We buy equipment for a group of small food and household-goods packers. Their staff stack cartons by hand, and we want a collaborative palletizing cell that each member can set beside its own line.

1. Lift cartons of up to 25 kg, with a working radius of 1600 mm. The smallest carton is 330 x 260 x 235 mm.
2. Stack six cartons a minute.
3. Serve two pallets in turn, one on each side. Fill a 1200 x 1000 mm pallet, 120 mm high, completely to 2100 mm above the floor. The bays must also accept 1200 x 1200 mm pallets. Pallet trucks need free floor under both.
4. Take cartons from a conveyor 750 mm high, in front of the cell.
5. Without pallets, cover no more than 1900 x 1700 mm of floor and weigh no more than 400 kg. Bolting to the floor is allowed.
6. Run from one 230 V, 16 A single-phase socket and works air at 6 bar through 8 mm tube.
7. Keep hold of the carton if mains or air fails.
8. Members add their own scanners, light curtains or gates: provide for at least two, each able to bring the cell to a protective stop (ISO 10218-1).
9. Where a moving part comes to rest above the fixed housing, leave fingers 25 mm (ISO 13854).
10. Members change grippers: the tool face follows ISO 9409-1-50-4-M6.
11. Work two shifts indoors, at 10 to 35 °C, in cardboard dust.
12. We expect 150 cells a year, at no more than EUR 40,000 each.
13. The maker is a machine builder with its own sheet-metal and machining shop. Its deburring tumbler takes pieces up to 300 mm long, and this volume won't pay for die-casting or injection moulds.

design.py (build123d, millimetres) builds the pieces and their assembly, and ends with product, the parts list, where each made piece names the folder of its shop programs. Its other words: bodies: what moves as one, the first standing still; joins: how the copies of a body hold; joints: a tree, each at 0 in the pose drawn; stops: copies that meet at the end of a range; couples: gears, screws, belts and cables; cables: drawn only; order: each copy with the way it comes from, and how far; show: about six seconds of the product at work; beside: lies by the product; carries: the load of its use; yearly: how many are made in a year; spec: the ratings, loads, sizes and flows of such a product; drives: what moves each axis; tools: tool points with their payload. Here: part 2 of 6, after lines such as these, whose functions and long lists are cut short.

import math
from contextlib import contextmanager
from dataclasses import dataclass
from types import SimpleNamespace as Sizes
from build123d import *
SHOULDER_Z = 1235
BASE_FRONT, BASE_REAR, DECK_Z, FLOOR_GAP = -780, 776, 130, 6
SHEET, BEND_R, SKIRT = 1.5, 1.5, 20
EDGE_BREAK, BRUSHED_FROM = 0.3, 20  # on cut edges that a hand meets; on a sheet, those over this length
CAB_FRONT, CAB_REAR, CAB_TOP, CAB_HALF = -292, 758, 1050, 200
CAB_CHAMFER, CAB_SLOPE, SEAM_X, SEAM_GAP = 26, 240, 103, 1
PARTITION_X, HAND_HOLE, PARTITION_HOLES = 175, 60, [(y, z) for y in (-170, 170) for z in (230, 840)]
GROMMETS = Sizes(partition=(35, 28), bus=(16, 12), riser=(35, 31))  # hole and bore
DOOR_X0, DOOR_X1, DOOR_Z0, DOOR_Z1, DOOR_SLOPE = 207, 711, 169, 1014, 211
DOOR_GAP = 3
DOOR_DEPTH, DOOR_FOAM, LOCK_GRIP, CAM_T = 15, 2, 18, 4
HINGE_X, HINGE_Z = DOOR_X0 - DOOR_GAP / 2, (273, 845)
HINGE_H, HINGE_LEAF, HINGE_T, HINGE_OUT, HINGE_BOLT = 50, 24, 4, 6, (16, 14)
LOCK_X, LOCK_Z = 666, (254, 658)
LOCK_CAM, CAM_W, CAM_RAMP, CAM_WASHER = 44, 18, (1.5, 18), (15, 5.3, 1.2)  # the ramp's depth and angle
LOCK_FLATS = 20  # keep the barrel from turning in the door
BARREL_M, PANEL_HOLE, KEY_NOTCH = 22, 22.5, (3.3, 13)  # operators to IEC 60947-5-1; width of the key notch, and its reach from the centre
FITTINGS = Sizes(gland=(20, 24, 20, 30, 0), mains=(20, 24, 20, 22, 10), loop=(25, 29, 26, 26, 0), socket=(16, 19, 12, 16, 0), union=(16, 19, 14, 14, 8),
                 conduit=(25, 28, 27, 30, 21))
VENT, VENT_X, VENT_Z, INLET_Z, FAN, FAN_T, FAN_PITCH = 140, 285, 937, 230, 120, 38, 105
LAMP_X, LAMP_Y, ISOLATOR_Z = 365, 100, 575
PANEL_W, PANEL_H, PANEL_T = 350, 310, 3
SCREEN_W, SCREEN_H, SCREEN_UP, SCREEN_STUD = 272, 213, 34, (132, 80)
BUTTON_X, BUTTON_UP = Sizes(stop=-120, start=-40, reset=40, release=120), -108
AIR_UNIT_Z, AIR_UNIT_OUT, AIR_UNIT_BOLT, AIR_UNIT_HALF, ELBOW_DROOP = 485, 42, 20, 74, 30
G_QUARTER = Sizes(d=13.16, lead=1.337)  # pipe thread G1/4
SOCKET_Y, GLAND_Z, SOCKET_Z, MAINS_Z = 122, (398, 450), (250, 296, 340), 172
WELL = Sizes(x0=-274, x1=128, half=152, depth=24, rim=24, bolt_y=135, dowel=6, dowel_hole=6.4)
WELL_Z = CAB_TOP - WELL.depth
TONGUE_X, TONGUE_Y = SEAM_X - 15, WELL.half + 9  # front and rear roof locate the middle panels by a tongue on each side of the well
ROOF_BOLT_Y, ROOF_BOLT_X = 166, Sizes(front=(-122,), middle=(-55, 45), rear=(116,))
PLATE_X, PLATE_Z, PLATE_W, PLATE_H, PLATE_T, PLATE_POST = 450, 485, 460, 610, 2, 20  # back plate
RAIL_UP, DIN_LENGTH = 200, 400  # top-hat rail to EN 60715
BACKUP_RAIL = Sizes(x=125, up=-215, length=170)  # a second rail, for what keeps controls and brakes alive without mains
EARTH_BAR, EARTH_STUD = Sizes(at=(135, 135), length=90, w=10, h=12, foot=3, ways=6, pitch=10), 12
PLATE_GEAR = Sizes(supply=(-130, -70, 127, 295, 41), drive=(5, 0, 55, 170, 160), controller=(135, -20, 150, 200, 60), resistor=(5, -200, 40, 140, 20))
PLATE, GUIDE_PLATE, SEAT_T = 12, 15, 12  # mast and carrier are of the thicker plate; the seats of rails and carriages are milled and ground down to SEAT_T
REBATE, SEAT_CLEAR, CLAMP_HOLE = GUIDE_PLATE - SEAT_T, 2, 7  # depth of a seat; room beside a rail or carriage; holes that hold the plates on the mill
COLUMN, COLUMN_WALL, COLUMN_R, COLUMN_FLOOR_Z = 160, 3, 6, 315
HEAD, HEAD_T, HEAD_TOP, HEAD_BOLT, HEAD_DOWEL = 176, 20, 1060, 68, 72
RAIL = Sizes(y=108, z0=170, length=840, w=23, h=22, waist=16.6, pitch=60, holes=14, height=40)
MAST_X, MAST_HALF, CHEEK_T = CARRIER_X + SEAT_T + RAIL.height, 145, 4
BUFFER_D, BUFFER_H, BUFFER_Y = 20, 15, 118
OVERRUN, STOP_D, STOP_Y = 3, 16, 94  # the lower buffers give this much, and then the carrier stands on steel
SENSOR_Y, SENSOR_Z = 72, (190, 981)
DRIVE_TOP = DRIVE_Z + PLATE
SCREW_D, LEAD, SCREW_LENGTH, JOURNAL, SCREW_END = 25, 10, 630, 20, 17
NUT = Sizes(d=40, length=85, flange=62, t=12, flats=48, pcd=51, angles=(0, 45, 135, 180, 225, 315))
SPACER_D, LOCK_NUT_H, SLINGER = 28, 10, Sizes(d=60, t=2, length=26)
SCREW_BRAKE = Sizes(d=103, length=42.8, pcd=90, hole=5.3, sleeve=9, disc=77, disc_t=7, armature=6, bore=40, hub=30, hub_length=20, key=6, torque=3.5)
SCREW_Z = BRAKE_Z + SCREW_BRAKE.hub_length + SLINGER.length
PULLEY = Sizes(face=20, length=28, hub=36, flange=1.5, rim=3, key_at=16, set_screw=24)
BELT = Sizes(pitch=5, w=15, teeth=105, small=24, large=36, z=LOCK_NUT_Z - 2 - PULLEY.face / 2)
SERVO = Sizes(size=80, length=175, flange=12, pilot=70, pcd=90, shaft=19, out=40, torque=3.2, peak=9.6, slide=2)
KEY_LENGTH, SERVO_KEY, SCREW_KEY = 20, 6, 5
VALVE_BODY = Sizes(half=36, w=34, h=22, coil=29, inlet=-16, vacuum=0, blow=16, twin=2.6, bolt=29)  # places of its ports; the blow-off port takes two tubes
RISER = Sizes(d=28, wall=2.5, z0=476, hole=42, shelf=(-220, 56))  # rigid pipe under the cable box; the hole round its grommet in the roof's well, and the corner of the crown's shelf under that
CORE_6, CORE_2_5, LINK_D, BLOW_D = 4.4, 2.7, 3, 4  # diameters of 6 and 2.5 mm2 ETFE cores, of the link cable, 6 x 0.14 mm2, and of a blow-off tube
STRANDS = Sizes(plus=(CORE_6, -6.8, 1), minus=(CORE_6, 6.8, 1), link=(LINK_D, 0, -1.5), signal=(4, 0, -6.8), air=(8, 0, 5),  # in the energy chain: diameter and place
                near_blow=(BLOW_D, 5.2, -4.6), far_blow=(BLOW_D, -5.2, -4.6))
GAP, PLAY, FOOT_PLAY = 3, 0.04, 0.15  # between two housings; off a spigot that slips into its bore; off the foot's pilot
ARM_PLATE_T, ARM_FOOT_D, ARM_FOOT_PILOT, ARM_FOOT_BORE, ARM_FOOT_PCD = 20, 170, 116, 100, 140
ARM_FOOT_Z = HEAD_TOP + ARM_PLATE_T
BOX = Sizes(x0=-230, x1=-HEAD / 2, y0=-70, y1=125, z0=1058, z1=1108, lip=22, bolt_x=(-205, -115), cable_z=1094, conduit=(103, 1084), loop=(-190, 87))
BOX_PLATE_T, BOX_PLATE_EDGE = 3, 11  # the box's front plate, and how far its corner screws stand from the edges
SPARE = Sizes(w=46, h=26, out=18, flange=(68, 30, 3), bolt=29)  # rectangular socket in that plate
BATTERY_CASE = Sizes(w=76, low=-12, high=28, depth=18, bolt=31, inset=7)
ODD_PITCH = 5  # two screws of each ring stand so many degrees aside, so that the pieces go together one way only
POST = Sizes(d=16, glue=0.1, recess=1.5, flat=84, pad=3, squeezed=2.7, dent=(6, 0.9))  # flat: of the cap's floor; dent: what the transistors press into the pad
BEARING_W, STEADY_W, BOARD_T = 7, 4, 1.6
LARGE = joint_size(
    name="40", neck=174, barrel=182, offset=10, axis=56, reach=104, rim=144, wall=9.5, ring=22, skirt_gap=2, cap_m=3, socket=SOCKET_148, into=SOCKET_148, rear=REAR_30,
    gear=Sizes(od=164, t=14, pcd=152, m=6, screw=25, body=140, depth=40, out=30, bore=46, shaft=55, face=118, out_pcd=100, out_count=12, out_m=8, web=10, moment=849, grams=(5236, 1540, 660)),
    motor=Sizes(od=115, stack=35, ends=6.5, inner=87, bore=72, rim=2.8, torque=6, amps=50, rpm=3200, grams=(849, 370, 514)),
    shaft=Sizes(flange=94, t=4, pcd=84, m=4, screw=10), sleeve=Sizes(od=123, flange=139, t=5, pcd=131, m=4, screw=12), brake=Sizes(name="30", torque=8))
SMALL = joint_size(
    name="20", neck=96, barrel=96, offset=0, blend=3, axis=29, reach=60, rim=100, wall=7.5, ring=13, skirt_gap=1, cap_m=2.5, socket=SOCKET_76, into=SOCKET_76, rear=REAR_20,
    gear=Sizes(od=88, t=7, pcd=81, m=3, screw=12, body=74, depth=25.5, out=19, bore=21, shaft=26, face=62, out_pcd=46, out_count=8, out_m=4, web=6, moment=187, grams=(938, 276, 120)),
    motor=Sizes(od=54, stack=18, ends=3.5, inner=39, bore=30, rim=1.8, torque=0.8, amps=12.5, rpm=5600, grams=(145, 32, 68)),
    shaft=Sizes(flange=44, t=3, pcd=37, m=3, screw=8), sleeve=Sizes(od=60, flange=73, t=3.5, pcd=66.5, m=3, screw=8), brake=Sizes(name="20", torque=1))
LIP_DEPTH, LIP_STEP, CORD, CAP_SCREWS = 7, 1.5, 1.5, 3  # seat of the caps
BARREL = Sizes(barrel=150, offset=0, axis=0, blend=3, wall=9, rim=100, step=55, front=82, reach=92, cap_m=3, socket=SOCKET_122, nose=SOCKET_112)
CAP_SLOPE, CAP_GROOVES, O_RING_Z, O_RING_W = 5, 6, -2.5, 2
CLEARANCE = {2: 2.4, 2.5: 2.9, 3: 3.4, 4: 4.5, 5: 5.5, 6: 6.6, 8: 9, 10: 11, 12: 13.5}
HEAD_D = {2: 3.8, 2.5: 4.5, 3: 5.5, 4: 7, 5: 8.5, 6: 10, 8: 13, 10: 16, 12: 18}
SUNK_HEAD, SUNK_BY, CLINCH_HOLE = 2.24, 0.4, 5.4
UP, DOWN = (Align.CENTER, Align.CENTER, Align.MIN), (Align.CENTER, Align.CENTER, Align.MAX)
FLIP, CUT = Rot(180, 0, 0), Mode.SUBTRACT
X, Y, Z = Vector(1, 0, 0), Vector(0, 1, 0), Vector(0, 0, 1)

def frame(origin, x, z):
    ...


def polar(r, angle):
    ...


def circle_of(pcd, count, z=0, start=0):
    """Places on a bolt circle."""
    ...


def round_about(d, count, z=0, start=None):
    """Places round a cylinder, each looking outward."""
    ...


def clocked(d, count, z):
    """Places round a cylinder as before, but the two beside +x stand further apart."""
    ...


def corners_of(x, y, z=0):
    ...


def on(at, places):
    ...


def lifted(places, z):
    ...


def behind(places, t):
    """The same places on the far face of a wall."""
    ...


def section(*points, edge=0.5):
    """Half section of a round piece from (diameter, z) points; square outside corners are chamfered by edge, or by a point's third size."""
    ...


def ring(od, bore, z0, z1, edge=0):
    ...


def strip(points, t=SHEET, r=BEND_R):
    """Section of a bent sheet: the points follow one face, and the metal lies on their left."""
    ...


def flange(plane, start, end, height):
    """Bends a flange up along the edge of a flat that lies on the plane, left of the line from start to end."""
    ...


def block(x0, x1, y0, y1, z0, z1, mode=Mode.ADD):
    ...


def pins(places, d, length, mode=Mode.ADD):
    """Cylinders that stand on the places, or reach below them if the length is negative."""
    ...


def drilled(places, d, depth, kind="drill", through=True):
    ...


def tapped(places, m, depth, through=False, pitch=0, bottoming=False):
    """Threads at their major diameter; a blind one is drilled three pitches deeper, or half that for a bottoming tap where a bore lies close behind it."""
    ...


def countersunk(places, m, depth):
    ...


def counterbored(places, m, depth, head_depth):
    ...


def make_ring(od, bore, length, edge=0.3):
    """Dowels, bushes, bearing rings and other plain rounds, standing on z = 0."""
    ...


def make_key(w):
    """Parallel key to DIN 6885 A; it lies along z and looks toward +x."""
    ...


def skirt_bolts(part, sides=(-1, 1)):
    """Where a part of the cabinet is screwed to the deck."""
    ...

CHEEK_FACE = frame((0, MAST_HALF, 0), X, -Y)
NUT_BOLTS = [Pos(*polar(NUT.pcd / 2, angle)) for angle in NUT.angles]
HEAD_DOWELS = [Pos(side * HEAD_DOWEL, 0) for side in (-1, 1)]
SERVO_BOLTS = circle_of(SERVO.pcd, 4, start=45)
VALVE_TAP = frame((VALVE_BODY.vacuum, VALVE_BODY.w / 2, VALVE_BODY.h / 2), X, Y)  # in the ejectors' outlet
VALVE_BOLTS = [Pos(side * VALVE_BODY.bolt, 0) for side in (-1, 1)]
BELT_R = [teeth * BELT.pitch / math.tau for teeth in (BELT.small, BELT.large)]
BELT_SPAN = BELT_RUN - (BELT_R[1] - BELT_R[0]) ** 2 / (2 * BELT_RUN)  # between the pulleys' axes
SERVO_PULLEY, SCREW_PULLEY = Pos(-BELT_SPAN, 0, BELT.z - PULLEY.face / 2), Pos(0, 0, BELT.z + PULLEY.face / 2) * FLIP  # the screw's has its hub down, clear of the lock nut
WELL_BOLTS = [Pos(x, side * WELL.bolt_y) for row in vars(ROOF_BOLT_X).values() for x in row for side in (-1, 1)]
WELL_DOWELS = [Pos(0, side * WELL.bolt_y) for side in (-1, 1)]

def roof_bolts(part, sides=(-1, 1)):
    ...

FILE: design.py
def make_screw_brake_disc():
    """Drawn released, with its keyed hub."""
    b = SCREW_BRAKE
    with BuildPart() as disc:
        revolve(section((JOURNAL, 0), (b.hub, 0), (b.hub, 0.1), (b.disc, 0.1), (b.disc, b.disc_t - 0.1), (b.hub, b.disc_t - 0.1), (b.hub, b.hub_length), (JOURNAL, b.hub_length), edge=0.3), Axis.Z)
        block(0, (JOURNAL + b.key) / 2, -b.key / 2, b.key / 2, 0, b.hub_length, CUT)
    return disc.part


def key_seat(shaft, w, z):
    with Locations((shaft / 2, 0, z)):
        add(make_key(w), mode=CUT)


def make_ball_screw():
    """z = 0 is the shoulder that stands on the slinger."""
    step = SCREW_PULLEY.position.Z - SCREW_Z
    end = step - PULLEY.length
    with BuildPart() as screw:
        revolve(section((0, end), (SCREW_END - 0.02, end), (SCREW_END - 0.02, step), (JOURNAL, step), (JOURNAL, 0), (SCREW_D, 0, 0), (SCREW_D, SCREW_LENGTH, 1), (0, SCREW_LENGTH)), Axis.Z)
        key_seat(SCREW_END, SCREW_KEY, step - PULLEY.key_at)
        key_seat(JOURNAL, SCREW_BRAKE.key, -SLINGER.length - SCREW_BRAKE.hub_length / 2)
    return screw.part


def make_ball_nut():
    """z = 0 is the flange's seating face."""
    with BuildPart() as nut:
        revolve(section((SCREW_D, -NUT.t, 0), (NUT.flange, -NUT.t), (NUT.flange, 0), (NUT.d - 0.02, 0), (NUT.d - 0.02, NUT.length - NUT.t), (SCREW_D, NUT.length - NUT.t, 0)), Axis.Z)
        Box(NUT.flange, NUT.flats, 2 * NUT.length, mode=Mode.INTERSECT)
        pins(NUT_BOLTS, CLEARANCE[6], -NUT.t, CUT)
    return nut.part


def make_lock_nut():
    with BuildPart() as nut:
        revolve(section((JOURNAL, 0, 0), (28, 0, 0), (32, 2), (32, LOCK_NUT_H), (JOURNAL, LOCK_NUT_H, 0)), Axis.Z)
        with PolarLocations(16, 4):
            Box(4, 4, 30, mode=CUT)
    return nut.part


def make_servo_case():
    """z = 0 is the flange's face; the shaft points down."""
    with BuildPart() as case:
        with BuildSketch():
            RectangleRounded(SERVO.size, SERVO.size, 6)
        extrude(amount=SERVO.flange)
        with BuildSketch(Plane.XY.offset(SERVO.flange)):
            Rectangle(SERVO.size, SERVO.size)
            chamfer(vertices(), 24)
        extrude(amount=SERVO.length - 42)
        pins([Pos(0, 0, SERVO.length - 30)], 70, 30)  # brake and encoder
        block(-14, 14, -SERVO.size / 2 - 16, 0, 100, 140)  # plug
        pins([Pos()], SERVO.pilot, -3)
        pins([Pos(0, 0, -3)], SERVO.shaft + 0.1, 120, CUT)
        pins(SERVO_BOLTS, CLEARANCE[5], SERVO.flange, CUT)
    return case.part


def make_servo_shaft():
    with BuildPart() as shaft:
        revolve(ring(SERVO.shaft - 0.02, 0, -SERVO.out, 116.9, 0.5), Axis.Z)
        key_seat(SERVO.shaft, SERVO_KEY, SERVO_PULLEY.position.Z + PULLEY.key_at - DRIVE_TOP)
    return shaft.part


def belt_point(s, h):
    """The point s along the belt from the small pulley, and h outside its pitch line."""
    lean = math.asin((BELT_R[0] - BELT_R[1]) / BELT_SPAN)
    run, wrap = BELT_SPAN * math.cos(lean), BELT_R[1] * (math.pi - 2 * lean)
    if s < run:
        centre, r, angle, ahead = -BELT_SPAN, BELT_R[0], lean, s
    elif s < 2 * run + wrap:
        turned = min(s - run, wrap)
        centre, r, angle, ahead = 0, BELT_R[1], lean + turned / BELT_R[1], s - run - turned
    else:
        centre, r, angle, ahead = -BELT_SPAN, BELT_R[0], math.pi - lean + (s - 2 * run - wrap) / BELT_R[0], 0
    return centre + (r + h) * math.sin(angle) + ahead * math.cos(angle), (r + h) * math.cos(angle) - ahead * math.sin(angle)


def make_belt():
    tooth = [(-1.4, -0.6), (-0.8, -2.4), (0.8, -2.4), (1.4, -0.6)]
    with BuildPart() as belt:
        with BuildSketch():
            with Locations((-BELT_SPAN, 0)):
                Circle(BELT_R[0] + 1.2)
            Circle(BELT_R[1] + 1.2)
            lean = math.degrees(math.acos((BELT_R[0] - BELT_R[1]) / BELT_SPAN))
            small, large = (Vector(x, 0) + Vector(*polar(r + 1.2, lean)) for x, r in zip((-BELT_SPAN, 0), BELT_R))
            Polygon((small.X, -small.Y), (large.X, -large.Y), (large.X, large.Y), (small.X, small.Y), align=None)
            Polygon(*[belt_point((k + 0.5) * BELT.pitch + u, h) for k in range(BELT.teeth) for u, h in tooth][::-1], align=None, mode=CUT)
        extrude(amount=BELT.w / 2, both=True)
    return belt.part


def make_pulley(at, teeth, bore, key, tooth):
    """HTD 5M pulley with two flanges; where it stands, one of its grooves takes the belt's tooth of that number."""
    p, r = PULLEY, teeth * BELT.pitch / math.tau - 0.6
    groove = (at.inverse() * Pos(*belt_point((tooth + 0.5) * BELT.pitch, 0))).position
    with BuildPart() as pulley:
        with BuildSketch():
            Circle(r)
            with PolarLocations(r, teeth, start_angle=math.degrees(math.atan2(groove.Y, groove.X))):
                Polygon((0.3, 1.7), (-2.2, 1.1), (-2.2, -1.1), (0.3, -1.7), align=None, mode=CUT)
        extrude(amount=p.face)
        pins([Pos(), Pos(0, 0, p.face - p.flange)], 2 * (r + p.rim), p.flange)
        pins([Pos(0, 0, p.face)], p.hub, p.length - p.face)
        pins([Pos()], bore, p.length, CUT)
        block(0, (bore + key) / 2, -key / 2, key / 2, 0, p.length, CUT)
        pins(round_about(p.hub, 1, p.set_screw, 0), 5, -12, CUT)
    return pulley.part


def make_servo_pulley():
    return make_pulley(SERVO_PULLEY, BELT.small, SERVO.shaft, SERVO_KEY, BELT.teeth - 3)


def make_screw_pulley():
    return make_pulley(SCREW_PULLEY, BELT.large, SCREW_END, SCREW_KEY, BELT.teeth // 2 - 7)


def make_buffer():
    with BuildPart() as buffer:
        revolve(section((0, -9), (6, -9), (6, 0), (BUFFER_D, 0, 0), (BUFFER_D, BUFFER_H, 1.5), (0, BUFFER_H)), Axis.Z)
    return buffer.part


def make_stop_pad():
    with BuildPart() as pad:
        with BuildSketch():
            RegularPolygon(STOP_D / 2, 6, major_radius=False)
        extrude(amount=BUFFER_H - OVERRUN)
        pins([Pos()], 6, -9)
    return pad.part


def make_sensor(reach):
    """M12 barrel; z = 0 is the seat of its hexagon, and the sensing face looks along -z."""
    with BuildPart() as sensor:
        with BuildSketch():
            RegularPolygon(8.5, 6, major_radius=False)
        extrude(amount=4)
        pins([Pos(0, 0, 6)], 12, -6 - reach)
    return sensor.part


def make_limit_sensor():
    """From the mast's back to 3 short of the carrier."""
    return make_sensor(SEAT_T + RAIL.height - REBATE - 3)


def make_valve():
    """Two valves with one inlet: one feeds the ejectors, the other blows into the bars."""
    v = VALVE_BODY
    with BuildPart() as valve:
        Box(2 * v.half, v.w, v.h, align=UP)
        for side in (-1, 1):
            block(side * v.half, side * (v.half + v.coil), -11, 11, 0, 45)  # coils
        pins([Pos(x, 0, v.h) for x in (v.inlet, v.vacuum, v.blow)], 14, 16)  # push-in ports
        pins([Pos(x, 0, v.h + 16) for x in (v.inlet, v.vacuum)], 8, -12, CUT)
        pins([Pos(v.blow, side * v.twin, v.h + 16) for side in (-1, 1)], BLOW_D, -12, CUT)
        pins(VALVE_BOLTS, CLEARANCE[4], v.h, CUT)
        pins([VALVE_TAP], 5, -7, CUT)
    return valve.part


def make_conduit_holder(d, out, hole):
    """Holds a conduit along y, with its axis out above the foot; one screw holds the foot."""
    with BuildPart() as holder:
        block(-9, 9, -10, 26, 0, 4)
        block(-5, 5, 10, 26, 0, out)
        pins([frame((0, 10, out), X, Y)], d + 7, 16)
        pins([frame((0, 10, out), X, Y)], d + 0.5, 16, CUT)
        pins([Pos()], hole, 4, CUT)
    return holder.part


# ================================================================ Cabinet; its sheets share the product's datum
FRONT_WALL = frame((CAB_FRONT, 0, 0), -Y, -X)  # each wall: across, up, outward
DOOR_SIDE = frame((0, -CAB_HALF, 0), X, -Y)
VENT_SIDE = frame((0, CAB_HALF, 0), -X, Y)
REAR_WALL = frame((CAB_REAR, 0, 0), Y, X)
SLOPE = frame((CAB_REAR - CAB_SLOPE / 2, 0, CAB_TOP - CAB_SLOPE / 2), Y, X + Z)
BACK_PLATE = frame((PLATE_X, CAB_HALF - SHEET - PLATE_POST - PLATE_T, PLATE_Z), X, -Y)
FRONT_PLAN = [(-SEAM_X, CAB_HALF), (CAB_FRONT + CAB_CHAMFER, CAB_HALF), (CAB_FRONT, CAB_HALF - CAB_CHAMFER),
              (CAB_FRONT, CAB_CHAMFER - CAB_HALF), (CAB_FRONT + CAB_CHAMFER, -CAB_HALF), (-SEAM_X, -CAB_HALF)]
ROOF_LINE = [(CAB_REAR, DECK_Z), (CAB_REAR, CAB_TOP - CAB_SLOPE), (CAB_REAR - CAB_SLOPE, CAB_TOP), (SEAM_X, CAB_TOP)]
COLUMN_GAP = 2  # in the well's floor: no finger enters beside the column
RIM_NUTS = lifted([at for part in vars(ROOF_BOLT_X) for at in roof_bolts(part)], -SHEET)
GLANDS = on(FRONT_WALL, [Pos(side * SOCKET_Y, z) for side in (-1, 1) for z in GLAND_Z] + [Pos(-SOCKET_Y, MAINS_Z)])
SOCKETS = on(FRONT_WALL, [Pos(side * SOCKET_Y, z) for side in (-1, 1) for z in SOCKET_Z])
AIR_PORT = FRONT_WALL * Pos(SOCKET_Y - 12, AIR_UNIT_Z)
AIR_UNIT = FRONT_WALL * Pos(0, AIR_UNIT_Z)
GAUGE, KNOB = Pos(-27, 0, AIR_UNIT_OUT + 23), frame((-27, 22, AIR_UNIT_OUT), X, Y)
SUPPLY_PORT = frame((-AIR_UNIT_HALF, 0, AIR_UNIT_OUT), Z, -X) * Rot(0, 0, -ELBOW_DROOP)
AIR_UNIT_BOLTS = [Pos(side * AIR_UNIT_BOLT, 0) for side in (-1, 1)]
HINGES = on(DOOR_SIDE, [Pos(HINGE_X, z) for z in HINGE_Z])
BONDS = {side: wall * Pos(-side * (CAB_REAR - 14), DOOR_Z0 + 12) for side, wall in ((-1, DOOR_SIDE), (1, VENT_SIDE))}  # screws for an outside bonding lead
LOCKS = on(DOOR_SIDE, [Pos(LOCK_X, z) for z in LOCK_Z])
VENTS = [VENT_SIDE * Pos(-VENT_X, VENT_Z), REAR_WALL * Pos(0, INLET_Z)]
FAN_BOLTS = corners_of(FAN_PITCH / 2, FAN_PITCH / 2)
LAMPS = [Pos(LAMP_X, side * LAMP_Y, CAB_TOP) for side in (-1, 1)]
ISOLATOR = REAR_WALL * Pos(0, ISOLATOR_Z)
PANEL_BOLTS = corners_of(PANEL_W / 2 - 9, PANEL_H / 2 - 9)
SCREEN_STUDS = corners_of(*SCREEN_STUD)
OPERATORS = [Pos(x, BUTTON_UP) for x in vars(BUTTON_X).values()]
PLATE_BOLTS = corners_of(PLATE_W / 2 - 15, PLATE_H / 2 - 15)
HAND_HOLES = [Pos(-SENSOR_Y, z) for z in SENSOR_Z]  # in the partition, to reach the limit sensors
DIN_AT, BACKUP_AT = Pos(0, RAIL_UP), Pos(BACKUP_RAIL.x, BACKUP_RAIL.up)


def din_bolts(length):
    return [Pos(x, 0) for x in (10 - length / 2, 0, length / 2 - 10)]


def leaf_bolts(side):
    return [Pos(side * HINGE_BOLT[0], up * HINGE_BOLT[1]) for up in (-1, 1)]


def tab_bolts(w, h):
    return corners_of(w / 2 - 10, h / 2 + 8)


EARTH_BOLTS = [Pos(*EARTH_BAR.at) * Pos(side * (EARTH_BAR.length / 2 - 6), 0) for side in (-1, 1)]
GEAR_BOLTS = [Pos(x, y) * bolt for x, y, w, h, _ in vars(PLATE_GEAR).values() for bolt in tab_bolts(w, h)] + EARTH_BOLTS
GEAR_BOLTS += on(DIN_AT, din_bolts(DIN_LENGTH)) + on(BACKUP_AT, din_bolts(BACKUP_RAIL.length))
EARTH_STUDS = Sizes(door=DOOR_SIDE * Pos(DOOR_X0 + 45, 640, -SHEET) * FLIP, cabinet=VENT_SIDE * Pos(-PLATE_X, 850, -SHEET) * FLIP,
                    mast=CHEEK_FACE * Pos(105, 870, -CHEEK_T) * FLIP, cover=FRONT_WALL * Pos(-80, 860, -SHEET) * FLIP)


def cut_through(places, d, t=SHEET):
    pins(places, d, -t, CUT)


def cut_keyed(places, t=SHEET):
    """Holes for operators, each with the notch for its lug."""
    cut_through(places, PANEL_HOLE, t)
    with Locations(*places):
        Box(*KEY_NOTCH, t, align=(Align.CENTER, Align.MIN, Align.MAX), mode=CUT)


def cut_vent(at):
    cut_through([at], FAN - 5)
    cut_through(on(at, FAN_BOLTS), CLEARANCE[4])


def door_outline(grow):
    x0, x1, z0, z1 = DOOR_X0 - grow, DOOR_X1 + grow, DOOR_Z0 - grow, DOOR_Z1 + grow
    slope = DOOR_SLOPE + grow * (2 - math.sqrt(2))
    return [(x0, z0), (x1, z0), (x1, z1 - slope), (x1 - slope, z1), (x0, z1)]


def make_front_cover():
    with BuildPart() as cover:
        extrude(Plane.XY.offset(DECK_Z + SHEET) * strip(FRONT_PLAN), amount=CAB_TOP - DECK_Z - 2 * SHEET, dir=Z)
        cut_through(GLANDS, 20.5)
        cut_through(SOCKETS + [AIR_PORT], 16.5)
        cut_through(on(AIR_UNIT, AIR_UNIT_BOLTS), CLEARANCE[5])
    return cover.part


def make_front_skirt():
    with BuildPart() as skirt:
        with BuildSketch(Plane.XY.offset(DECK_Z)) as plan:
            x, y = CAB_FRONT - SKIRT, CAB_HALF + SKIRT
            Polygon((-SEAM_X, y), (x, y), (x, -y), (-SEAM_X, -y), align=None)
            fillet(plan.vertices().group_by(Axis.X)[0], 50)
            Polygon(*[(max(a, CAB_FRONT + 10) + 10 * (a != CAB_FRONT), math.copysign(min(abs(b), CAB_HALF - 10), b)) for a, b in FRONT_PLAN], align=None, mode=CUT)
        extrude(amount=SHEET)
        cut_through(skirt_bolts("front"), CLEARANCE[4])
    return skirt.part


def make_roof_well():
    """A pan on the mast's crown, round column and riser; the roofs lie on its walls and are screwed to its two rims."""
    floor, top = Plane.XY.offset(WELL_Z - SHEET), CAB_TOP - SHEET
    x0, x1, y = WELL.x0 + BEND_R, WELL.x1 - BEND_R, WELL.half - BEND_R
    side = [(WELL.half + WELL.rim, top), (WELL.half, top), (WELL.half, WELL_Z)]
    with BuildPart() as well:
        block(x0, x1, -y, y, WELL_Z - SHEET, WELL_Z)
        extrude(Plane.YZ.offset(x0 + 0.5) * strip(side + [(-a, b) for a, b in side[::-1]]), amount=x1 - x0 - 1, dir=X)
        flange(floor, (x1, -y), (x1, y), WELL.depth)
        flange(floor, (x0, y), (x0, -y), WELL.depth)
        with BuildSketch(floor):
            RectangleRounded(COLUMN + 2 * COLUMN_GAP, COLUMN + 2 * COLUMN_GAP, COLUMN_R + COLUMN_GAP)
            with Locations(BOX.loop):
                Circle(RISER.hole / 2)
            with Locations(WELL_DOWELS[0]):
                Circle(WELL.dowel_hole / 2)
            with Locations(WELL_DOWELS[1]):
                SlotCenterToCenter(2, WELL.dowel_hole, rotation=90)
        extrude(amount=SHEET, mode=CUT)
        cut_through(lifted(WELL_BOLTS, WELL_Z), CLEARANCE[5])
        cut_through(RIM_NUTS, CLINCH_HOLE)
    return well.part

def make_front_roof():
    """Open to the rear, so that the cover comes off at any height of the lift."""
    with BuildPart() as roof:
        with BuildSketch(Plane.XY.offset(CAB_TOP)) as plan:
            inner = [(WELL.x0, WELL.half), (-TONGUE_X, WELL.half), (-TONGUE_X, TONGUE_Y), (-SEAM_X, TONGUE_Y)]
            Polygon(*FRONT_PLAN, *[(x, -y) for x, y in inner[::-1]], *inner, align=None)
            fillet([v for group in plan.vertices().group_by(Axis.X)[:3] for v in group], BEND_R + SHEET)
        extrude(amount=-SHEET)
        cut_through(roof_bolts("front"), CLEARANCE[4])
    return roof.part


def make_middle_panel(side):
    with BuildPart() as panel:
        y = CAB_HALF - SHEET
        line = [(CAB_HALF + SKIRT, DECK_Z), (y, DECK_Z), (y, CAB_TOP - SHEET), (WELL.half, CAB_TOP - SHEET)]
        outline = strip(line[::-1] if side > 0 else [(-a, b) for a, b in line])
        extrude(Plane.YZ * outline, amount=SEAM_X - SEAM_GAP, both=True)
        for end in (-1, 1):
            block(end * (TONGUE_X - SEAM_GAP), end * SEAM_X, side * WELL.half, side * (TONGUE_Y + SEAM_GAP), CAB_TOP - SHEET, CAB_TOP, CUT)
        cut_through(skirt_bolts("middle", [side]), CLEARANCE[4])
        cut_through(roof_bolts("middle", [side]), CLEARANCE[4])
    return panel.part


def make_cabinet_side(side):
    """The door side (-1) or the vent side (+1), with its foot flange."""
    with BuildPart() as wall:
        y, low = CAB_HALF - SHEET, DECK_Z + 10
        with BuildSketch(Plane.XZ.offset(-side * CAB_HALF)) as face:
            Polygon((SEAM_X, low), (CAB_REAR, low), *ROOF_LINE[1:], align=None)
            fillet([v for v in face.vertices() if v.X > SEAM_X + 1 and v.Y > low + 1], BEND_R + SHEET)
            if side < 0:
                Polygon(*door_outline(DOOR_GAP), align=None, mode=CUT)
        extrude(amount=side * SHEET)
        line = [(y, low), (y, DECK_Z), (CAB_HALF + SKIRT, DECK_Z)]
        extrude(Plane.YZ.offset(SEAM_X) * strip(line if side > 0 else [(-a, b) for a, b in line[::-1]]), amount=CAB_REAR - SEAM_X, dir=X)
        cut_through(skirt_bolts("rear", [side]), CLEARANCE[4])
        cut_through([BONDS[side]], CLINCH_HOLE)
        if side < 0:
            cut_through([at * bolt for at in HINGES for bolt in leaf_bolts(-1)], CLINCH_HOLE)
        else:
            cut_vent(VENTS[0])
    return wall.part


def make_cabinet_back():
    """Roof, sloping desk and rear wall."""
    with BuildPart() as back:
        extrude(Plane.XZ * strip(ROOF_LINE), amount=CAB_HALF - SHEET, both=True)
        block(TONGUE_X, SEAM_X, -TONGUE_Y, TONGUE_Y, CAB_TOP - SHEET, CAB_TOP)
        block(TONGUE_X, WELL.x1, -WELL.half, WELL.half, CAB_TOP - SHEET, CAB_TOP, CUT)
        with BuildSketch(Plane(SLOPE)):
            RectangleRounded(PANEL_W - 36, PANEL_H - 36, 8)
        extrude(amount=-SHEET, mode=CUT)
        cut_through(on(SLOPE, PANEL_BOLTS), CLINCH_HOLE)
        cut_keyed(LAMPS + [ISOLATOR])
        cut_through(roof_bolts("rear"), CLEARANCE[4])
        cut_vent(VENTS[1])
    return back.part


def make_partition():
    with BuildPart() as partition:
        block(SHEET - CAB_HALF, CAB_HALF - SHEET, DECK_Z + 5, CAB_TOP - SHEET, -SHEET, 0)
        cut_through([Pos(*hole) for hole in PARTITION_HOLES], GROMMETS.partition[0])
        cut_through(HAND_HOLES, HAND_HOLE)
    return partition.part


def make_plate_post():
    return make_ring(16, 6, PLATE_POST)


def make_grommet(d, bore, t=SHEET):
    with BuildPart() as grommet:
        revolve(section((bore, 2), (d + 4, 2), (d + 4, 0), (d, 0), (d, -t), (d + 1.5, -t), (d, -t - 2), (bore, -t - 2), edge=0), Axis.Z)
    return grommet.part


def make_door():
    inside = Plane((0, -CAB_HALF, 0), x_dir=Z, z_dir=Y)
    flat = [(z, x) for x, z in door_outline(-BEND_R - SHEET)][::-1]
    with BuildPart() as door:
        with BuildSketch(inside):
            Polygon(*flat, align=None)
        extrude(amount=SHEET)
        for start, end in zip(flat, flat[1:] + flat[:1]):
            flange(inside, start, end, DOOR_DEPTH)
        with BuildSketch(*[Plane(at) for at in LOCKS]):
            Circle(PANEL_HOLE / 2)
            Rectangle(PANEL_HOLE, LOCK_FLATS + 0.3, mode=Mode.INTERSECT)
        extrude(amount=-SHEET, mode=CUT)
        cut_through([at * bolt for at in HINGES for bolt in leaf_bolts(1)], CLINCH_HOLE)
    return door.part


def make_door_stop():
    """The door closes against the foam on its lip, and the cams turn behind it."""
    with BuildPart() as stop:
        lip, wall = LOCK_GRIP - SHEET - CAB_HALF, SHEET - CAB_HALF
        line = [(DOOR_X1 - 12, lip), (DOOR_X1 + 6, lip), (DOOR_X1 + 6, wall), (DOOR_X1 + 28, wall)]
        extrude(Plane.XY.offset(DOOR_Z0 + 20) * strip(line), amount=DOOR_Z1 - DOOR_SLOPE - DOOR_Z0 - 40, dir=Z)
    return stop.part


def make_door_foam():
    """The door's edge sinks a quarter into it, which takes up the play of the cams."""
    with BuildPart() as foam:
        lip = LOCK_GRIP - SHEET - CAB_HALF
        block(DOOR_X1 - 7, DOOR_X1 + 3, lip - DOOR_FOAM, lip, DOOR_Z0 + 20, DOOR_Z1 - DOOR_SLOPE - 20)
    return foam.part


def make_hinge_leaf(side):
    """The frame's leaf (-1) has the outer knuckles and the pin, the door's (+1) the middle knuckle."""
    pin = frame((0, 0, HINGE_OUT), X, Y)
    with BuildPart() as leaf:
        block(side * (HINGE_OUT + 0.5), side * HINGE_LEAF, -HINGE_H / 2, HINGE_H / 2, 0, HINGE_T)
        fillet(leaf.edges().filter_by(Axis.Z).group_by(Axis.X)[-(side > 0)], 4)
        for y0, y1 in ((-12, 12),) if side > 0 else ((-HINGE_H / 2, -12.1), (12.1, HINGE_H / 2)):
            pins([pin * Pos(0, 0, y0)], 11, y1 - y0)
            block(side * 2, side * 8, y0, y1, 0, HINGE_T)
        pins([pin * Pos(0, 0, -12.1)], 5 + 0.1 * (side > 0), 24.2, CUT if side > 0 else Mode.ADD)
        pins(leaf_bolts(side), CLEARANCE[4], HINGE_T, CUT)
    return leaf.part


def make_lock_barrel():
    with BuildPart() as barrel:
        revolve(section((16.1, 5), (25, 5), (28, 2), (28, 0), (BARREL_M, 0), (BARREL_M, 0.5 - LOCK_GRIP), (12.1, 0.5 - LOCK_GRIP), (12.1, -3), (16.1, -3), edge=0), Axis.Z)
        for side in (-1, 1):
            block(-BARREL_M, BARREL_M, side * LOCK_FLATS / 2, side * BARREL_M, -LOCK_GRIP, 0, CUT)
    return barrel.part


def make_lock_spindle():
    with BuildPart() as spindle:
        revolve(section((0, 0), (16, 0), (16, -3), (12, -3), (12, -LOCK_GRIP), (0, -LOCK_GRIP), edge=0), Axis.Z)
        with BuildSketch():
            RegularPolygon(5, 3)
        extrude(amount=5)
        block(-4, 4, -4, 4, 0.5 - LOCK_GRIP - CAM_T, -LOCK_GRIP)
        pins([Pos(0, 0, 0.5 - LOCK_GRIP - CAM_T)], 5, 10, CUT)
    return spindle.part


def make_lock_cam():
    """The ramp on its leading edge rides behind the stop's lip and draws the door into the foam."""
    with BuildPart() as cam:
        with BuildSketch(Plane.XY.offset(-LOCK_GRIP)):
            with Locations((LOCK_CAM / 2 - 5, 0)):
                RectangleRounded(LOCK_CAM + 10, CAM_W, 6)
            Rectangle(8.3, 8.3, mode=CUT)
        extrude(amount=-CAM_T)
        split(bisect_by=Plane(Pos(0, -CAM_W / 2, -LOCK_GRIP - CAM_RAMP[0]) * Rot(CAM_RAMP[1], 0, 0)), keep=Keep.BOTTOM)
    return cam.part


def make_panel_plate():
    with BuildPart() as plate:
        with BuildSketch():
            RectangleRounded(PANEL_W, PANEL_H, 10)
            with Locations((0, SCREEN_UP)):
                RectangleRounded(SCREEN_W - 30, SCREEN_H - 14, 3, mode=CUT)
        extrude(amount=-PANEL_T)
        chamfer(plate.faces().sort_by(Axis.Z)[-1].outer_wire().edges(), EDGE_BREAK)
        cut_keyed(OPERATORS, PANEL_T)
        cut_through(PANEL_BOLTS + on(Pos(0, SCREEN_UP), SCREEN_STUDS), CLEARANCE[4], PANEL_T)
    return plate.part


def make_touch_screen():
    with BuildPart() as screen:
        with BuildSketch():
            RectangleRounded(SCREEN_W + 4, SCREEN_H, 6)
        extrude(amount=6)
        block(-111, 111, -75, 75, 5.5, 6, CUT)  # glass
        with BuildSketch():
            RectangleRounded(SCREEN_W - 32, SCREEN_H - 16, 4)
        extrude(amount=-36)
        pins(SCREEN_STUDS, 4, -9)
    return screen.part


def make_operator(*head):
    """A lamp, button or handle on an M22 barrel; head is its outline above the panel."""
    with BuildPart() as operator:
        revolve(section((0, -16), (BARREL_M, -16), (BARREL_M, 0), *head, edge=0.6), Axis.Z)
        block(-1.5, 1.5, 0, KEY_NOTCH[1] - 0.3, -1.2, 0)  # lug against turning
    return operator.part


def make_stop_button():
    return make_operator((30, 0, 0), (30, 9), (20, 9), (20, 16), (40, 18), (40, 25), (32, 29), (0, 31))


def make_push_button():
    return make_operator((30, 0, 0), (29, 9), (23, 9), (23, 11), (0, 11))


def make_guarded_button():
    """Its cap lies deep in a collar, so that nobody leans on it."""
    return make_operator((30, 0, 0), (30, 18), (25, 18), (25, 9), (0, 9))


def make_lamp_base():
    return make_operator((50, 0, 0), (50, 16), (0, 16))


def make_lamp_dome():
    with BuildPart() as dome:
        revolve(ring(46, 0, 16, 44), Axis.Z)
        fillet(dome.edges().sort_by(Axis.Z)[-1], 16)
    return dome.part


def make_isolator_handle():
    with BuildPart() as handle:
        add(make_operator((48, 0, 0), (48, 26), (0, 26)))
        with BuildSketch():
            RectangleRounded(64, 64, 6)
        extrude(amount=8)
        block(-7, 7, -24, 24, 26, 44)
    return handle.part


def make_contact_block(w, depth):
    """Screws onto an operator's barrel behind the panel."""
    with BuildPart() as contacts:
        pins([Pos()], 29, 10)
        block(-w / 2, w / 2, -w / 2, w / 2, 10, depth)
        pins([Pos()], BARREL_M, 16, CUT)
        pins(corners_of(w / 4, w / 4, depth), 6, -3, CUT)  # terminals
    return contacts.part


def make_vent_grille():
    with BuildPart() as grille:
        with BuildSketch():
            RectangleRounded(VENT, VENT, 5)
        extrude(amount=9)
        chamfer(grille.edges().group_by(Axis.Z)[-1], 2)
        with Locations((0, 0, 9)), GridLocations(0, 10, 1, 12):
            Box(VENT - 20, 5, 4, mode=CUT)
        with GridLocations(0, 10, 1, 12):
            Box(FAN_PITCH - 14, 5, 20, mode=CUT)
        with Locations((VENT / 2 - 11, 6 - VENT / 2, 9)):
            Box(14, 6, 3)  # thumb catch of the filter's frame
        pins(FAN_BOLTS, 4, 6.5, CUT)
    return grille.part


def make_fan():
    with BuildPart() as fan:
        with BuildSketch():
            RectangleRounded(FAN, FAN, 6)
            Circle(FAN / 2 - 3, mode=CUT)
        extrude(amount=FAN_T)
        pins([Pos(0, 0, 4)], 44, FAN_T - 4)
        with Locations(*[Rot(0, 0, 360 * k / 7) * Pos(37, 0, FAN_T / 2) * Rot(50, 0, 0) for k in range(7)]):
            Box(35, 26, 1.5)
        with Locations((0, 0, FAN_T)), PolarLocations(0, 2, angular_range=180):
            Box(FAN - 2, 5, 3, align=DOWN)
        pins(FAN_BOLTS, CLEARANCE[4], FAN_T, CUT)
    return fan.part


def make_wall_fitting(thread, across, nose, out, bore):
    """A gland, socket or bulkhead union: thread through the wall, hexagon, nose."""
    with BuildPart() as fitting:
        with BuildSketch():
            RegularPolygon(across / 2, 6, major_radius=False)
        extrude(amount=4)
        revolve(section((0, -9), (thread, -9), (thread, 0), (nose, 1), (nose, out, 2), (0, out)), Axis.Z)
        if bore:
            Hole(bore / 2)
    return fitting.part


def make_air_unit():
    """Filter-regulator and lubricator on their bracket; y is up, z leaves the wall."""
    with BuildPart() as unit:
        block(-30, 30, -14, 14, 0, 9)
        block(-6, 6, -14, 14, 0, AIR_UNIT_OUT)
        for x in (-27, 27):
            block(x - 25, x + 25, -22, 22, AIR_UNIT_OUT - 23, AIR_UNIT_OUT + 23)
            bowl = section((0, 0), (42, 0), (42, 80, 6), (12, 80), (12, 92), (0, 92))
            revolve(frame((x, -22, AIR_UNIT_OUT), X, -Y) * bowl, Axis((x, 0, AIR_UNIT_OUT), Y))
        pins([frame((27, 22, AIR_UNIT_OUT), X, Y)], 20, 22)  # sight dome
        pins([SUPPLY_PORT], 18, -2 * AIR_UNIT_HALF)  # inlet G1/4, push-in outlet
        pins([SUPPLY_PORT], G_QUARTER.d, -11, CUT)
        pins([SUPPLY_PORT], 8, -2 * AIR_UNIT_HALF, CUT)
        pins(AIR_UNIT_BOLTS, 5, 9, CUT)
        pins([GAUGE], 10, -8, CUT)
        pins([KNOB], 30, -8, CUT)
    return unit.part


def make_supply_elbow():
    """Swivels in the unit's inlet; the works' air tube goes into its leg."""
    leg = frame((0, 0, 10), Y, X)
    with BuildPart() as elbow:
        revolve(section((0, -8), (G_QUARTER.d, -8), (G_QUARTER.d, 0), (17, 0), (17, 18, 3), (0, 18)), Axis.Z)
        pins([leg], 13, 45)
        pins([Pos(0, 0, 13)], 7, -21, CUT)
        pins([leg], 5, 45, CUT)
        pins(lifted([leg], 45), 8, -16, CUT)
    return elbow.part


def make_regulator_knob():
    with BuildPart() as knob:
        revolve(KNOB * section((0, -8), (30, -8), (30, 0), (42, 0), (42, 10), (34, 10), (33, 58, 2), (0, 58)), Axis(KNOB.position, Y))
    return knob.part


def make_pressure_gauge():
    with BuildPart() as gauge:
        block(-17, 17, -40, 18, 0, 8)
        fillet(gauge.edges().filter_by(Axis.Z), 3)
        pins([Pos()], 10, -7)
    return gauge.part


def make_back_plate():
    with BuildPart() as plate:
        with BuildSketch():
            RectangleRounded(PLATE_W, PLATE_H, 5)
        extrude(amount=-PLATE_T)
        cut_through(PLATE_BOLTS, CLEARANCE[6], PLATE_T)
        cut_through(GEAR_BOLTS, CLINCH_HOLE, PLATE_T)
    return plate.part


def make_earth_bar():
    e = EARTH_BAR
    with BuildPart() as bar:
        Box(e.length, e.w, e.foot, align=UP)
        Box(e.length - 24, e.w, e.h, align=UP)
        with Locations((0, 0, e.h)), GridLocations(e.pitch, 0, e.ways, 1):
            Hole(2.2, 6)
        pins(on(Pos(*e.at).inverse(), EARTH_BOLTS), CLEARANCE[4], e.foot, CUT)
    return bar.part


def make_din_rail(length):
    with BuildPart() as rail:
        hat = [(-17.5, 6.5), (-13.5, 6.5), (-13.5, 0), (13.5, 0), (13.5, 6.5), (17.5, 6.5)]
        extrude(Plane.YZ * strip(hat, 1, 0.5), amount=length / 2, both=True)
        pins(din_bolts(length), CLEARANCE[4], 1, CUT)
    return rail.part


def make_rail_unit(_, w, h, depth):
    """Switchgear that clips on the rail, with a row of terminals above and below."""
    with BuildPart() as unit:
        block(-w / 2, w / 2, -h / 2, h / 2, 7.5, 0.7 * depth)
        block(-w / 2, w / 2, -0.28 * h, 0.28 * h, 0.7 * depth, depth)
        with BuildSketch(Plane.YZ):  # sprung catches
            Polygon((20, 7.5), (17.6, 7.5), (17.6, 6.4), (16.8, 6.4), (16.8, 5.8), (18, 3), (20, 3), align=None)
            mirror(about=Plane.YZ)
        extrude(amount=w / 2, both=True)
        with Locations((0, 0, 0.7 * depth)), GridLocations(10, 0.8 * h, int(w // 11), 2):
            Hole(2.5, 5)
    return unit.part


def make_plate_unit(_x, _y, w, h, depth):
    """A cased unit with a tab at each end, cooling slots and a terminal block on top."""
    with BuildPart() as unit:
        Box(w, h, depth, align=UP)
        Box(w, h + 32, 2, align=UP)
        with Locations((0, -h / 6, depth)), GridLocations(8, 0, int(w // 10), 1):
            Box(3, h / 2, 4, mode=CUT)
        block(5 - w / 2, w / 2 - 5, h / 2 - 25, h / 2 - 5, depth, depth + 12)
        pins(tab_bolts(w, h), CLEARANCE[4], 2, CUT)
    return unit.part


# ================================================================ Foot of the arm
ARM_FOOT_H = SHOULDER_Z - LARGE.axis - LARGE.skirt - GAP - ARM_FOOT_Z
ARM_FOOT_BOLTS = circle_of(ARM_FOOT_PCD, 8, start=22.5)
BOX_BOLTS = [frame((-HEAD / 2, y, -ARM_PLATE_T / 2), Y, -X) for y in (-45, 45)]
BATTERY_BOLTS = [Pos(side * BATTERY_CASE.bolt, BATTERY_CASE.low + BATTERY_CASE.inset) for side in (-1, 1)]
BATTERY = frame((0, -HEAD / 2, -ARM_PLATE_T / 2), X, -Y)
FOOT_HOLDER = frame((25, HEAD / 2, -ARM_PLATE_T / 2), Z, Y)
COVER_BOLTS = [frame((x, y, BOX.z0 + 9), X, way) for x in BOX.bolt_x for y, way in ((BOX.y0, -Y), (BOX.y1, Y))]
LOOP_INLET = Pos(*BOX.loop, RISER.z0) * FLIP
BUS_OUTLET, CONDUIT_OUTLET = frame((BOX.x1, 0, BOX.cable_z), Y, X), frame((BOX.x1, *BOX.conduit), Y, X)
BOX_FRONT = frame((BOX.x0, (BOX.y0 + BOX.y1) / 2, (BOX.z0 + BOX.z1) / 2), Y, -X)
BOX_PLATE_BOLTS = corners_of((BOX.y1 - BOX.y0) / 2 - BOX_PLATE_EDGE, (BOX.z1 - BOX.z0) / 2 - BOX_PLATE_EDGE)
BOX_SOCKET, SPARE_BOLTS = Pos(-(BOX.y0 + BOX.y1) / 2, 0, BOX_PLATE_T), [Pos(side * SPARE.bolt, 0) for side in (-1, 1)]


def make_arm_plate():
    with BuildPart() as plate:
        with BuildSketch():
            RectangleRounded(HEAD, HEAD, 4)
        extrude(amount=-ARM_PLATE_T)
        drilled(behind([Pos()], ARM_PLATE_T), ARM_FOOT_PILOT, ARM_PLATE_T, "bore")
        drilled(behind(corners_of(HEAD_BOLT, HEAD_BOLT), ARM_PLATE_T), CLEARANCE[12], ARM_PLATE_T)
        drilled(behind(HEAD_DOWELS, ARM_PLATE_T), 8.03, ARM_PLATE_T, "ream")
        counterbored(behind(ARM_FOOT_BOLTS, ARM_PLATE_T), 8, ARM_PLATE_T, 9)
        tapped(BOX_BOLTS + [FOOT_HOLDER], 5, 10)
        tapped(on(BATTERY, BATTERY_BOLTS), 4, 8)
        drilled([BATTERY], 6, (HEAD - ARM_FOOT_PILOT) / 2 + 0.5)  # for the battery's leads
    return plate.part


def socket_screws(socket, od=None):
    """The ring of screws of a socket whose mouth is at z = 0."""
    return clocked(od or socket.od, socket.count, -socket.depth / 2)


def make_arm_foot():
    socket, top = LARGE.into, ARM_FOOT_H
    with BuildPart() as foot:
        revolve(section((ARM_FOOT_BORE, -4), (ARM_FOOT_PILOT - FOOT_PLAY, -4), (ARM_FOOT_PILOT - FOOT_PLAY, 0), (ARM_FOOT_D, 0), (ARM_FOOT_D, top), (socket.d, top),
                        (socket.d, top - socket.depth), (socket.d - 12, top - socket.depth), (socket.d - 12, 28), (ARM_FOOT_BORE, 28)), Axis.Z)
        tapped(behind(ARM_FOOT_BOLTS, 0), 8, 16)
        countersunk(on(Pos(0, 0, top), socket_screws(socket, ARM_FOOT_D)), socket.m, (ARM_FOOT_D - socket.d) / 2 + 0.5)
        drilled(round_about(ARM_FOOT_D, 1, BOX.cable_z - ARM_FOOT_Z, 180), 18, (ARM_FOOT_D - ARM_FOOT_BORE) / 2 + 2)  # cable entry
    return foot.part


def make_box_tray():
    """Floor of the cable box; it shares the product's datum."""
    bend, floor = BEND_R + SHEET, Plane.XY.offset(BOX.z0)
    x0, x1, y0, y1 = BOX.x0 + 2 * bend, BOX.x1 - bend, BOX.y0 + SHEET + bend, BOX.y1 - SHEET - bend
    with BuildPart() as tray:
        block(x0, x1, y0, y1, BOX.z0, BOX.z0 + SHEET)
        flange(floor, (x0, y0), (x1, y0), BOX.lip)
        flange(floor, (x1, y0), (x1, y1), BOX.z1 - BOX.z0 - SHEET - 0.5)
        flange(floor, (x1, y1), (x0, y1), BOX.lip)
        pins([Pos(*BOX.loop, BOX.z0)], RISER.d + 0.2, SHEET, CUT)
        cut_through([BUS_OUTLET], GROMMETS.bus[0])
        cut_through([CONDUIT_OUTLET], FITTINGS.conduit[0] + 0.5)
        pins(on(Pos(0, 0, ARM_FOOT_Z), BOX_BOLTS), CLEARANCE[5], SHEET, CUT)
        cut_through(lifted(COVER_BOLTS, -SHEET), CLINCH_HOLE)
    return tray.part


def make_riser():
    """Only this smooth pipe passes the roof; the energy chain hangs from its foot, inside the cabinet."""
    with BuildPart() as riser:
        revolve(ring(RISER.d, RISER.d - 2 * RISER.wall, 0, BOX.z0 + SHEET - RISER.z0), Axis.Z)
        tapped([FLIP], FITTINGS.loop[0], 12, through=True, pitch=1.5)
    return riser.part


def make_loop_gland():
    """Its insert grips each strand, and its nose takes the end of the energy chain."""
    with BuildPart() as gland:
        add(make_wall_fitting(*FITTINGS.loop))
        for d, x, y in vars(STRANDS).values():
            with Locations((-x, -y)):
                Hole(d / 2)
    return gland.part


def make_box_cover():
    bend, top = BEND_R + SHEET, Plane((0, 0, BOX.z1), x_dir=Y, z_dir=-Z)
    x0, y0, y1, height = BOX.x0 + bend, BOX.y0 + bend, BOX.y1 - bend, BOX.z1 - BOX.z0
    with BuildPart() as cover:
        block(x0, BOX.x1, y0, y1, BOX.z1 - SHEET, BOX.z1)
        flange(top, (y0, BOX.x1), (y0, x0), height)
        flange(top, (y0, x0), (y1, x0), height)
        flange(top, (y1, x0), (y1, BOX.x1), height)
        cut_through(COVER_BOLTS, CLEARANCE[4])
        cut_through(on(BOX_FRONT, BOX_PLATE_BOLTS), CLINCH_HOLE)
        with BuildSketch(Plane(BOX_FRONT * BOX_SOCKET)):
            RectangleRounded(SPARE.flange[0], SPARE.h, 3)
        extrude(amount=-BOX_PLATE_T - SHEET, mode=CUT)
    return cover.part


def make_box_plate():
    with BuildPart() as plate:
        with BuildSketch():
            RectangleRounded(BOX.y1 - BOX.y0 - 2 * SHEET, BOX.z1 - BOX.z0 - 2 * SHEET, 4)
            with Locations((BOX_SOCKET.position.X, 0)):
                RectangleRounded(SPARE.w - 6, SPARE.h - 6, 2, mode=CUT)
            with Locations(*BOX_PLATE_BOLTS):
                Circle(CLEARANCE[4] / 2, mode=CUT)
        extrude(amount=BOX_PLATE_T)
        tapped(on(BOX_SOCKET, SPARE_BOLTS), 3, BOX_PLATE_T, through=True)
    return plate.part


def make_spare_socket():
    """Housing for a customer's own signals; it is delivered empty, under its cover."""
    with BuildPart() as socket:
        with BuildSketch():
            RectangleRounded(*SPARE.flange[:2], 4)
        extrude(amount=SPARE.flange[2])
        for grow, z0, z1 in ((0, 0, SPARE.out - 5), (2, SPARE.out - 5, SPARE.out)):
            with BuildSketch(Plane.XY.offset(z0)):
                RectangleRounded(SPARE.w + grow, SPARE.h + grow, 4)
            extrude(amount=z1 - z0)
        block(3 - SPARE.w / 2, SPARE.w / 2 - 3, 3 - SPARE.h / 2, SPARE.h / 2 - 3, 0, SPARE.out - 3, CUT)
        pins(SPARE_BOLTS, CLEARANCE[3], SPARE.flange[2], CUT)
    return socket.part


def make_battery_box():
    """Backs up the encoders' turn counts."""
    c = BATTERY_CASE
    with BuildPart() as case:
        block(-c.w / 2, c.w / 2, c.low, c.high, 0, c.depth)
        fillet(case.edges().filter_by(Axis.Z), 4)
        chamfer(case.edges().group_by(Axis.Z)[-1], 1.5)
        pins(BATTERY_BOLTS, CLEARANCE[4], c.depth, CUT)
        pins(lifted(BATTERY_BOLTS, c.depth), 8, -8, CUT)
        lid_screws = [Pos(side * c.bolt, c.high - c.inset, c.depth) for side in (-1, 1)]
        pins(lid_screws, 8, -4, CUT)
        pins(lifted(lid_screws, -1), HEAD_D[3], -3)
    return case.part


# ================================================================ Joints
def branch_of(j):
    """The mouth of a housing's branch."""
    return frame((j.reach, 0, -j.axis), -Z, X)


def rim_of(j):
    """The face that takes the cap."""
    return Pos(-j.offset, 0, -j.rim) * FLIP


def lip_d(j):
    return j.barrel - 2 * (j.wall - LIP_STEP)


def post_places(j):
    """Where a cap's heat posts stand: over the half bridges of the board under it."""
    return [] if j is BARREL else [Pos(x + j.offset, y) for x, y in j.rear.posts]


def cap_bolts(j):
    """Two screws of a cap with heat posts stand aside, so that it goes on one way only."""
    aside = ODD_PITCH * bool(post_places(j))
    return [Rot(0, 0, aside * (1 - k)) * at for k, at in enumerate(circle_of((j.barrel + lip_d(j)) / 2, CAP_SCREWS, start=60))]


def cut_socket(at, socket):
    mouth = section((0, 1), (socket.d + 3, 1), (socket.d, -0.5), (socket.d, -socket.depth), (0, -socket.depth), edge=0)
    revolve(at * mouth, Axis(at.position, (at * Pos(Z)).position - at.position), mode=CUT)
    countersunk(on(at, socket_screws(socket)), socket.m, (socket.od - socket.d) / 2 + 0.5)


def cut_cap_seat(j):
    mouth = section((0, 1), (lip_d(j) + 3, 1), (lip_d(j), -0.5), (lip_d(j), -LIP_DEPTH), (0, -LIP_DEPTH), edge=0)
    revolve(rim_of(j) * mouth, Axis((-j.offset, 0, 0), Z), mode=CUT)
    tapped(on(rim_of(j), cap_bolts(j)), j.cap_m, 7)


def junction(skin, j):
    """The edges along which the branch runs into the barrel."""
    return [edge for edge in skin.edges() if edge.geom_type not in (GeomType.LINE, GeomType.CIRCLE)
            and abs(math.hypot((edge @ 0.5).Y, (edge @ 0.5).Z + j.axis) - j.socket.od / 2) < 0.01]


def housing_skin(j):
    with BuildPart() as skin:
        pins([Pos(0, 0, j.skirt)], j.neck, -j.skirt - j.axis)
        step = (j.barrel - j.neck) / 2 + j.offset + 2 * bool(j.offset)
        barrel = section((0, -j.rim), (j.barrel, -j.rim, 0), (j.barrel, 0, step), (0, 0))
        revolve(Pos(-j.offset, 0) * barrel, Axis((-j.offset, 0, 0), Z))
        pins([branch_of(j)], j.socket.od, -j.reach)
        if not j.offset:  # on a set-back barrel the branch runs out flush with the neck
            fillet(junction(skin, j), j.blend)
    return skin.part


def housing_room(j):
    """The cored room."""
    with BuildPart() as room:
        pins([branch_of(j)], j.socket.d - 12, -j.reach)
        pins([Pos(0, 0, -j.ring)], j.neck - 3, j.ring + j.skirt, CUT)  # the ring that seats the reducer stays whole
        pins([rim_of(j)], j.barrel - 2 * j.wall, j.ring - j.rim)
        pins([Pos(0, 0, -j.ring)], j.gear.body + 3, j.ring - j.gear.depth - j.sleeve.t - 3)
    return room.part


def make_housing(j):
    skirt = j.gear.od + j.skirt_gap
    with BuildPart() as housing:
        add(housing_skin(j))
        add(housing_room(j), mode=CUT)
        revolve(section((0, j.skirt), (skirt, j.skirt), (skirt, 0), (j.gear.body + 1, 0), (j.gear.body, -0.5), (j.gear.body, -j.ring), (0, -j.ring), edge=0), Axis.Z, mode=CUT)
        tapped(circle_of(j.gear.pcd, 12), j.gear.m, j.gear.screw - j.gear.t + 2)
        cut_socket(branch_of(j), j.socket)
        cut_cap_seat(j)
    return housing.part


def barrel_skin():
    j = BARREL
    with BuildPart() as skin:
        revolve(section((0, -j.rim), (j.barrel, -j.rim), (j.barrel, j.step), (j.nose.od, j.step + 8), (j.nose.od, j.front), (0, j.front), edge=0), Axis.Z)
        pins([branch_of(j)], j.socket.od, -j.reach)
        fillet(junction(skin, j), j.blend)
    return skin.part


def barrel_room():
    j = BARREL
    with BuildPart() as room:
        inner, throat = j.barrel - 2 * j.wall, j.nose.d - 10
        revolve(section((0, -j.rim), (inner, -j.rim), (inner, j.step - 12), (throat, j.step + 3), (throat, j.front), (0, j.front), edge=0), Axis.Z)
        pins([branch_of(j)], j.socket.d - 12, -j.reach)
    return room.part

def make_elbow_barrel():
    """Root of the forearm: z runs toward the wrist, the branch takes the elbow's output."""
    with BuildPart() as barrel:
        add(barrel_skin())
        add(barrel_room(), mode=CUT)
        cut_socket(branch_of(BARREL), BARREL.socket)
        cut_socket(Pos(0, 0, BARREL.front), BARREL.nose)
        cut_cap_seat(BARREL)
    return barrel.part


def groove_d(j):
    return lip_d(j) - 2.3


def cap_floor(j):
    """Diameter of the drilled middle of a cap's inside."""
    return 32 if j is SMALL else 50


def cap_flat(j):
    """Diameter to which that middle is flat."""
    return POST.flat if post_places(j) else cap_floor(j)


def cap_inside(d, height, wall, groove):
    """Height of a cap's inside at a diameter; it follows a grooved cap's slope."""
    return round(height - wall - math.tan(math.radians(CAP_SLOPE)) * d / 2 * bool(groove), 1)


def cap_grooves(j, groove):
    return [j.barrel * (0.02 + 0.055 * k) for k in range(CAP_GROOVES)] if groove else []


def make_cap(j, height, wall, groove):
    """z = 0 lies on the housing's rim; a grooved cap slopes down toward the branch."""
    lip, bevel = lip_d(j) - 0.2, j.barrel / 26 if groove else 4
    inner, floor, near, far = lip - 7, cap_inside(cap_flat(j), height, wall, groove), O_RING_Z + O_RING_W / 2, O_RING_Z - O_RING_W / 2
    inside = [(inner, cap_inside(inner, height, wall, groove)), (cap_flat(j), floor)] if groove else [(inner, floor - 3), (inner - 6, floor)]
    facet = Pos(0, 0, height) * Rot(0, CAP_SLOPE, 0)
    with BuildPart() as cap:
        revolve(section((0, height), (j.barrel - 2.6 * bevel, height), (j.barrel, height - bevel), (j.barrel, 0), (lip, 0), (lip, near, 0), (groove_d(j), near), (groove_d(j), far),
                        (lip, far, 0), (lip, 1 - LIP_DEPTH), (inner, 1 - LIP_DEPTH), *inside, (0, floor)), Axis.Z)
        if groove:
            split(bisect_by=Plane(facet), keep=Keep.BOTTOM)
            with Locations(*[facet * Pos(x, 0) for x in cap_grooves(j, groove)]):
                Box(groove, j.barrel + 2, groove, mode=CUT)
        drilled(lifted(cap_bolts(j), height), HEAD_D[j.cap_m] + 0.5, height - 5, "flat", through=False)
        drilled(behind(cap_bolts(j), 0), CLEARANCE[j.cap_m], 5)
        if post_places(j):
            drilled(behind(post_places(j), -floor), POST.d, POST.recess, "flat", through=False)
    return cap.part


def post_span(j, *cap):
    """From the floor of a post's recess to its face, which stands a squeezed pad above the board."""
    return cap_inside(cap_flat(j), *cap) + POST.recess, BOARD_T - j.board_z - j.rim + POST.squeezed


def make_heat_post(j, *cap):
    """Bonded into the cap with heat-conducting epoxy."""
    root, face = post_span(j, *cap)
    return make_ring(POST.d - POST.glue, 0, root - face)
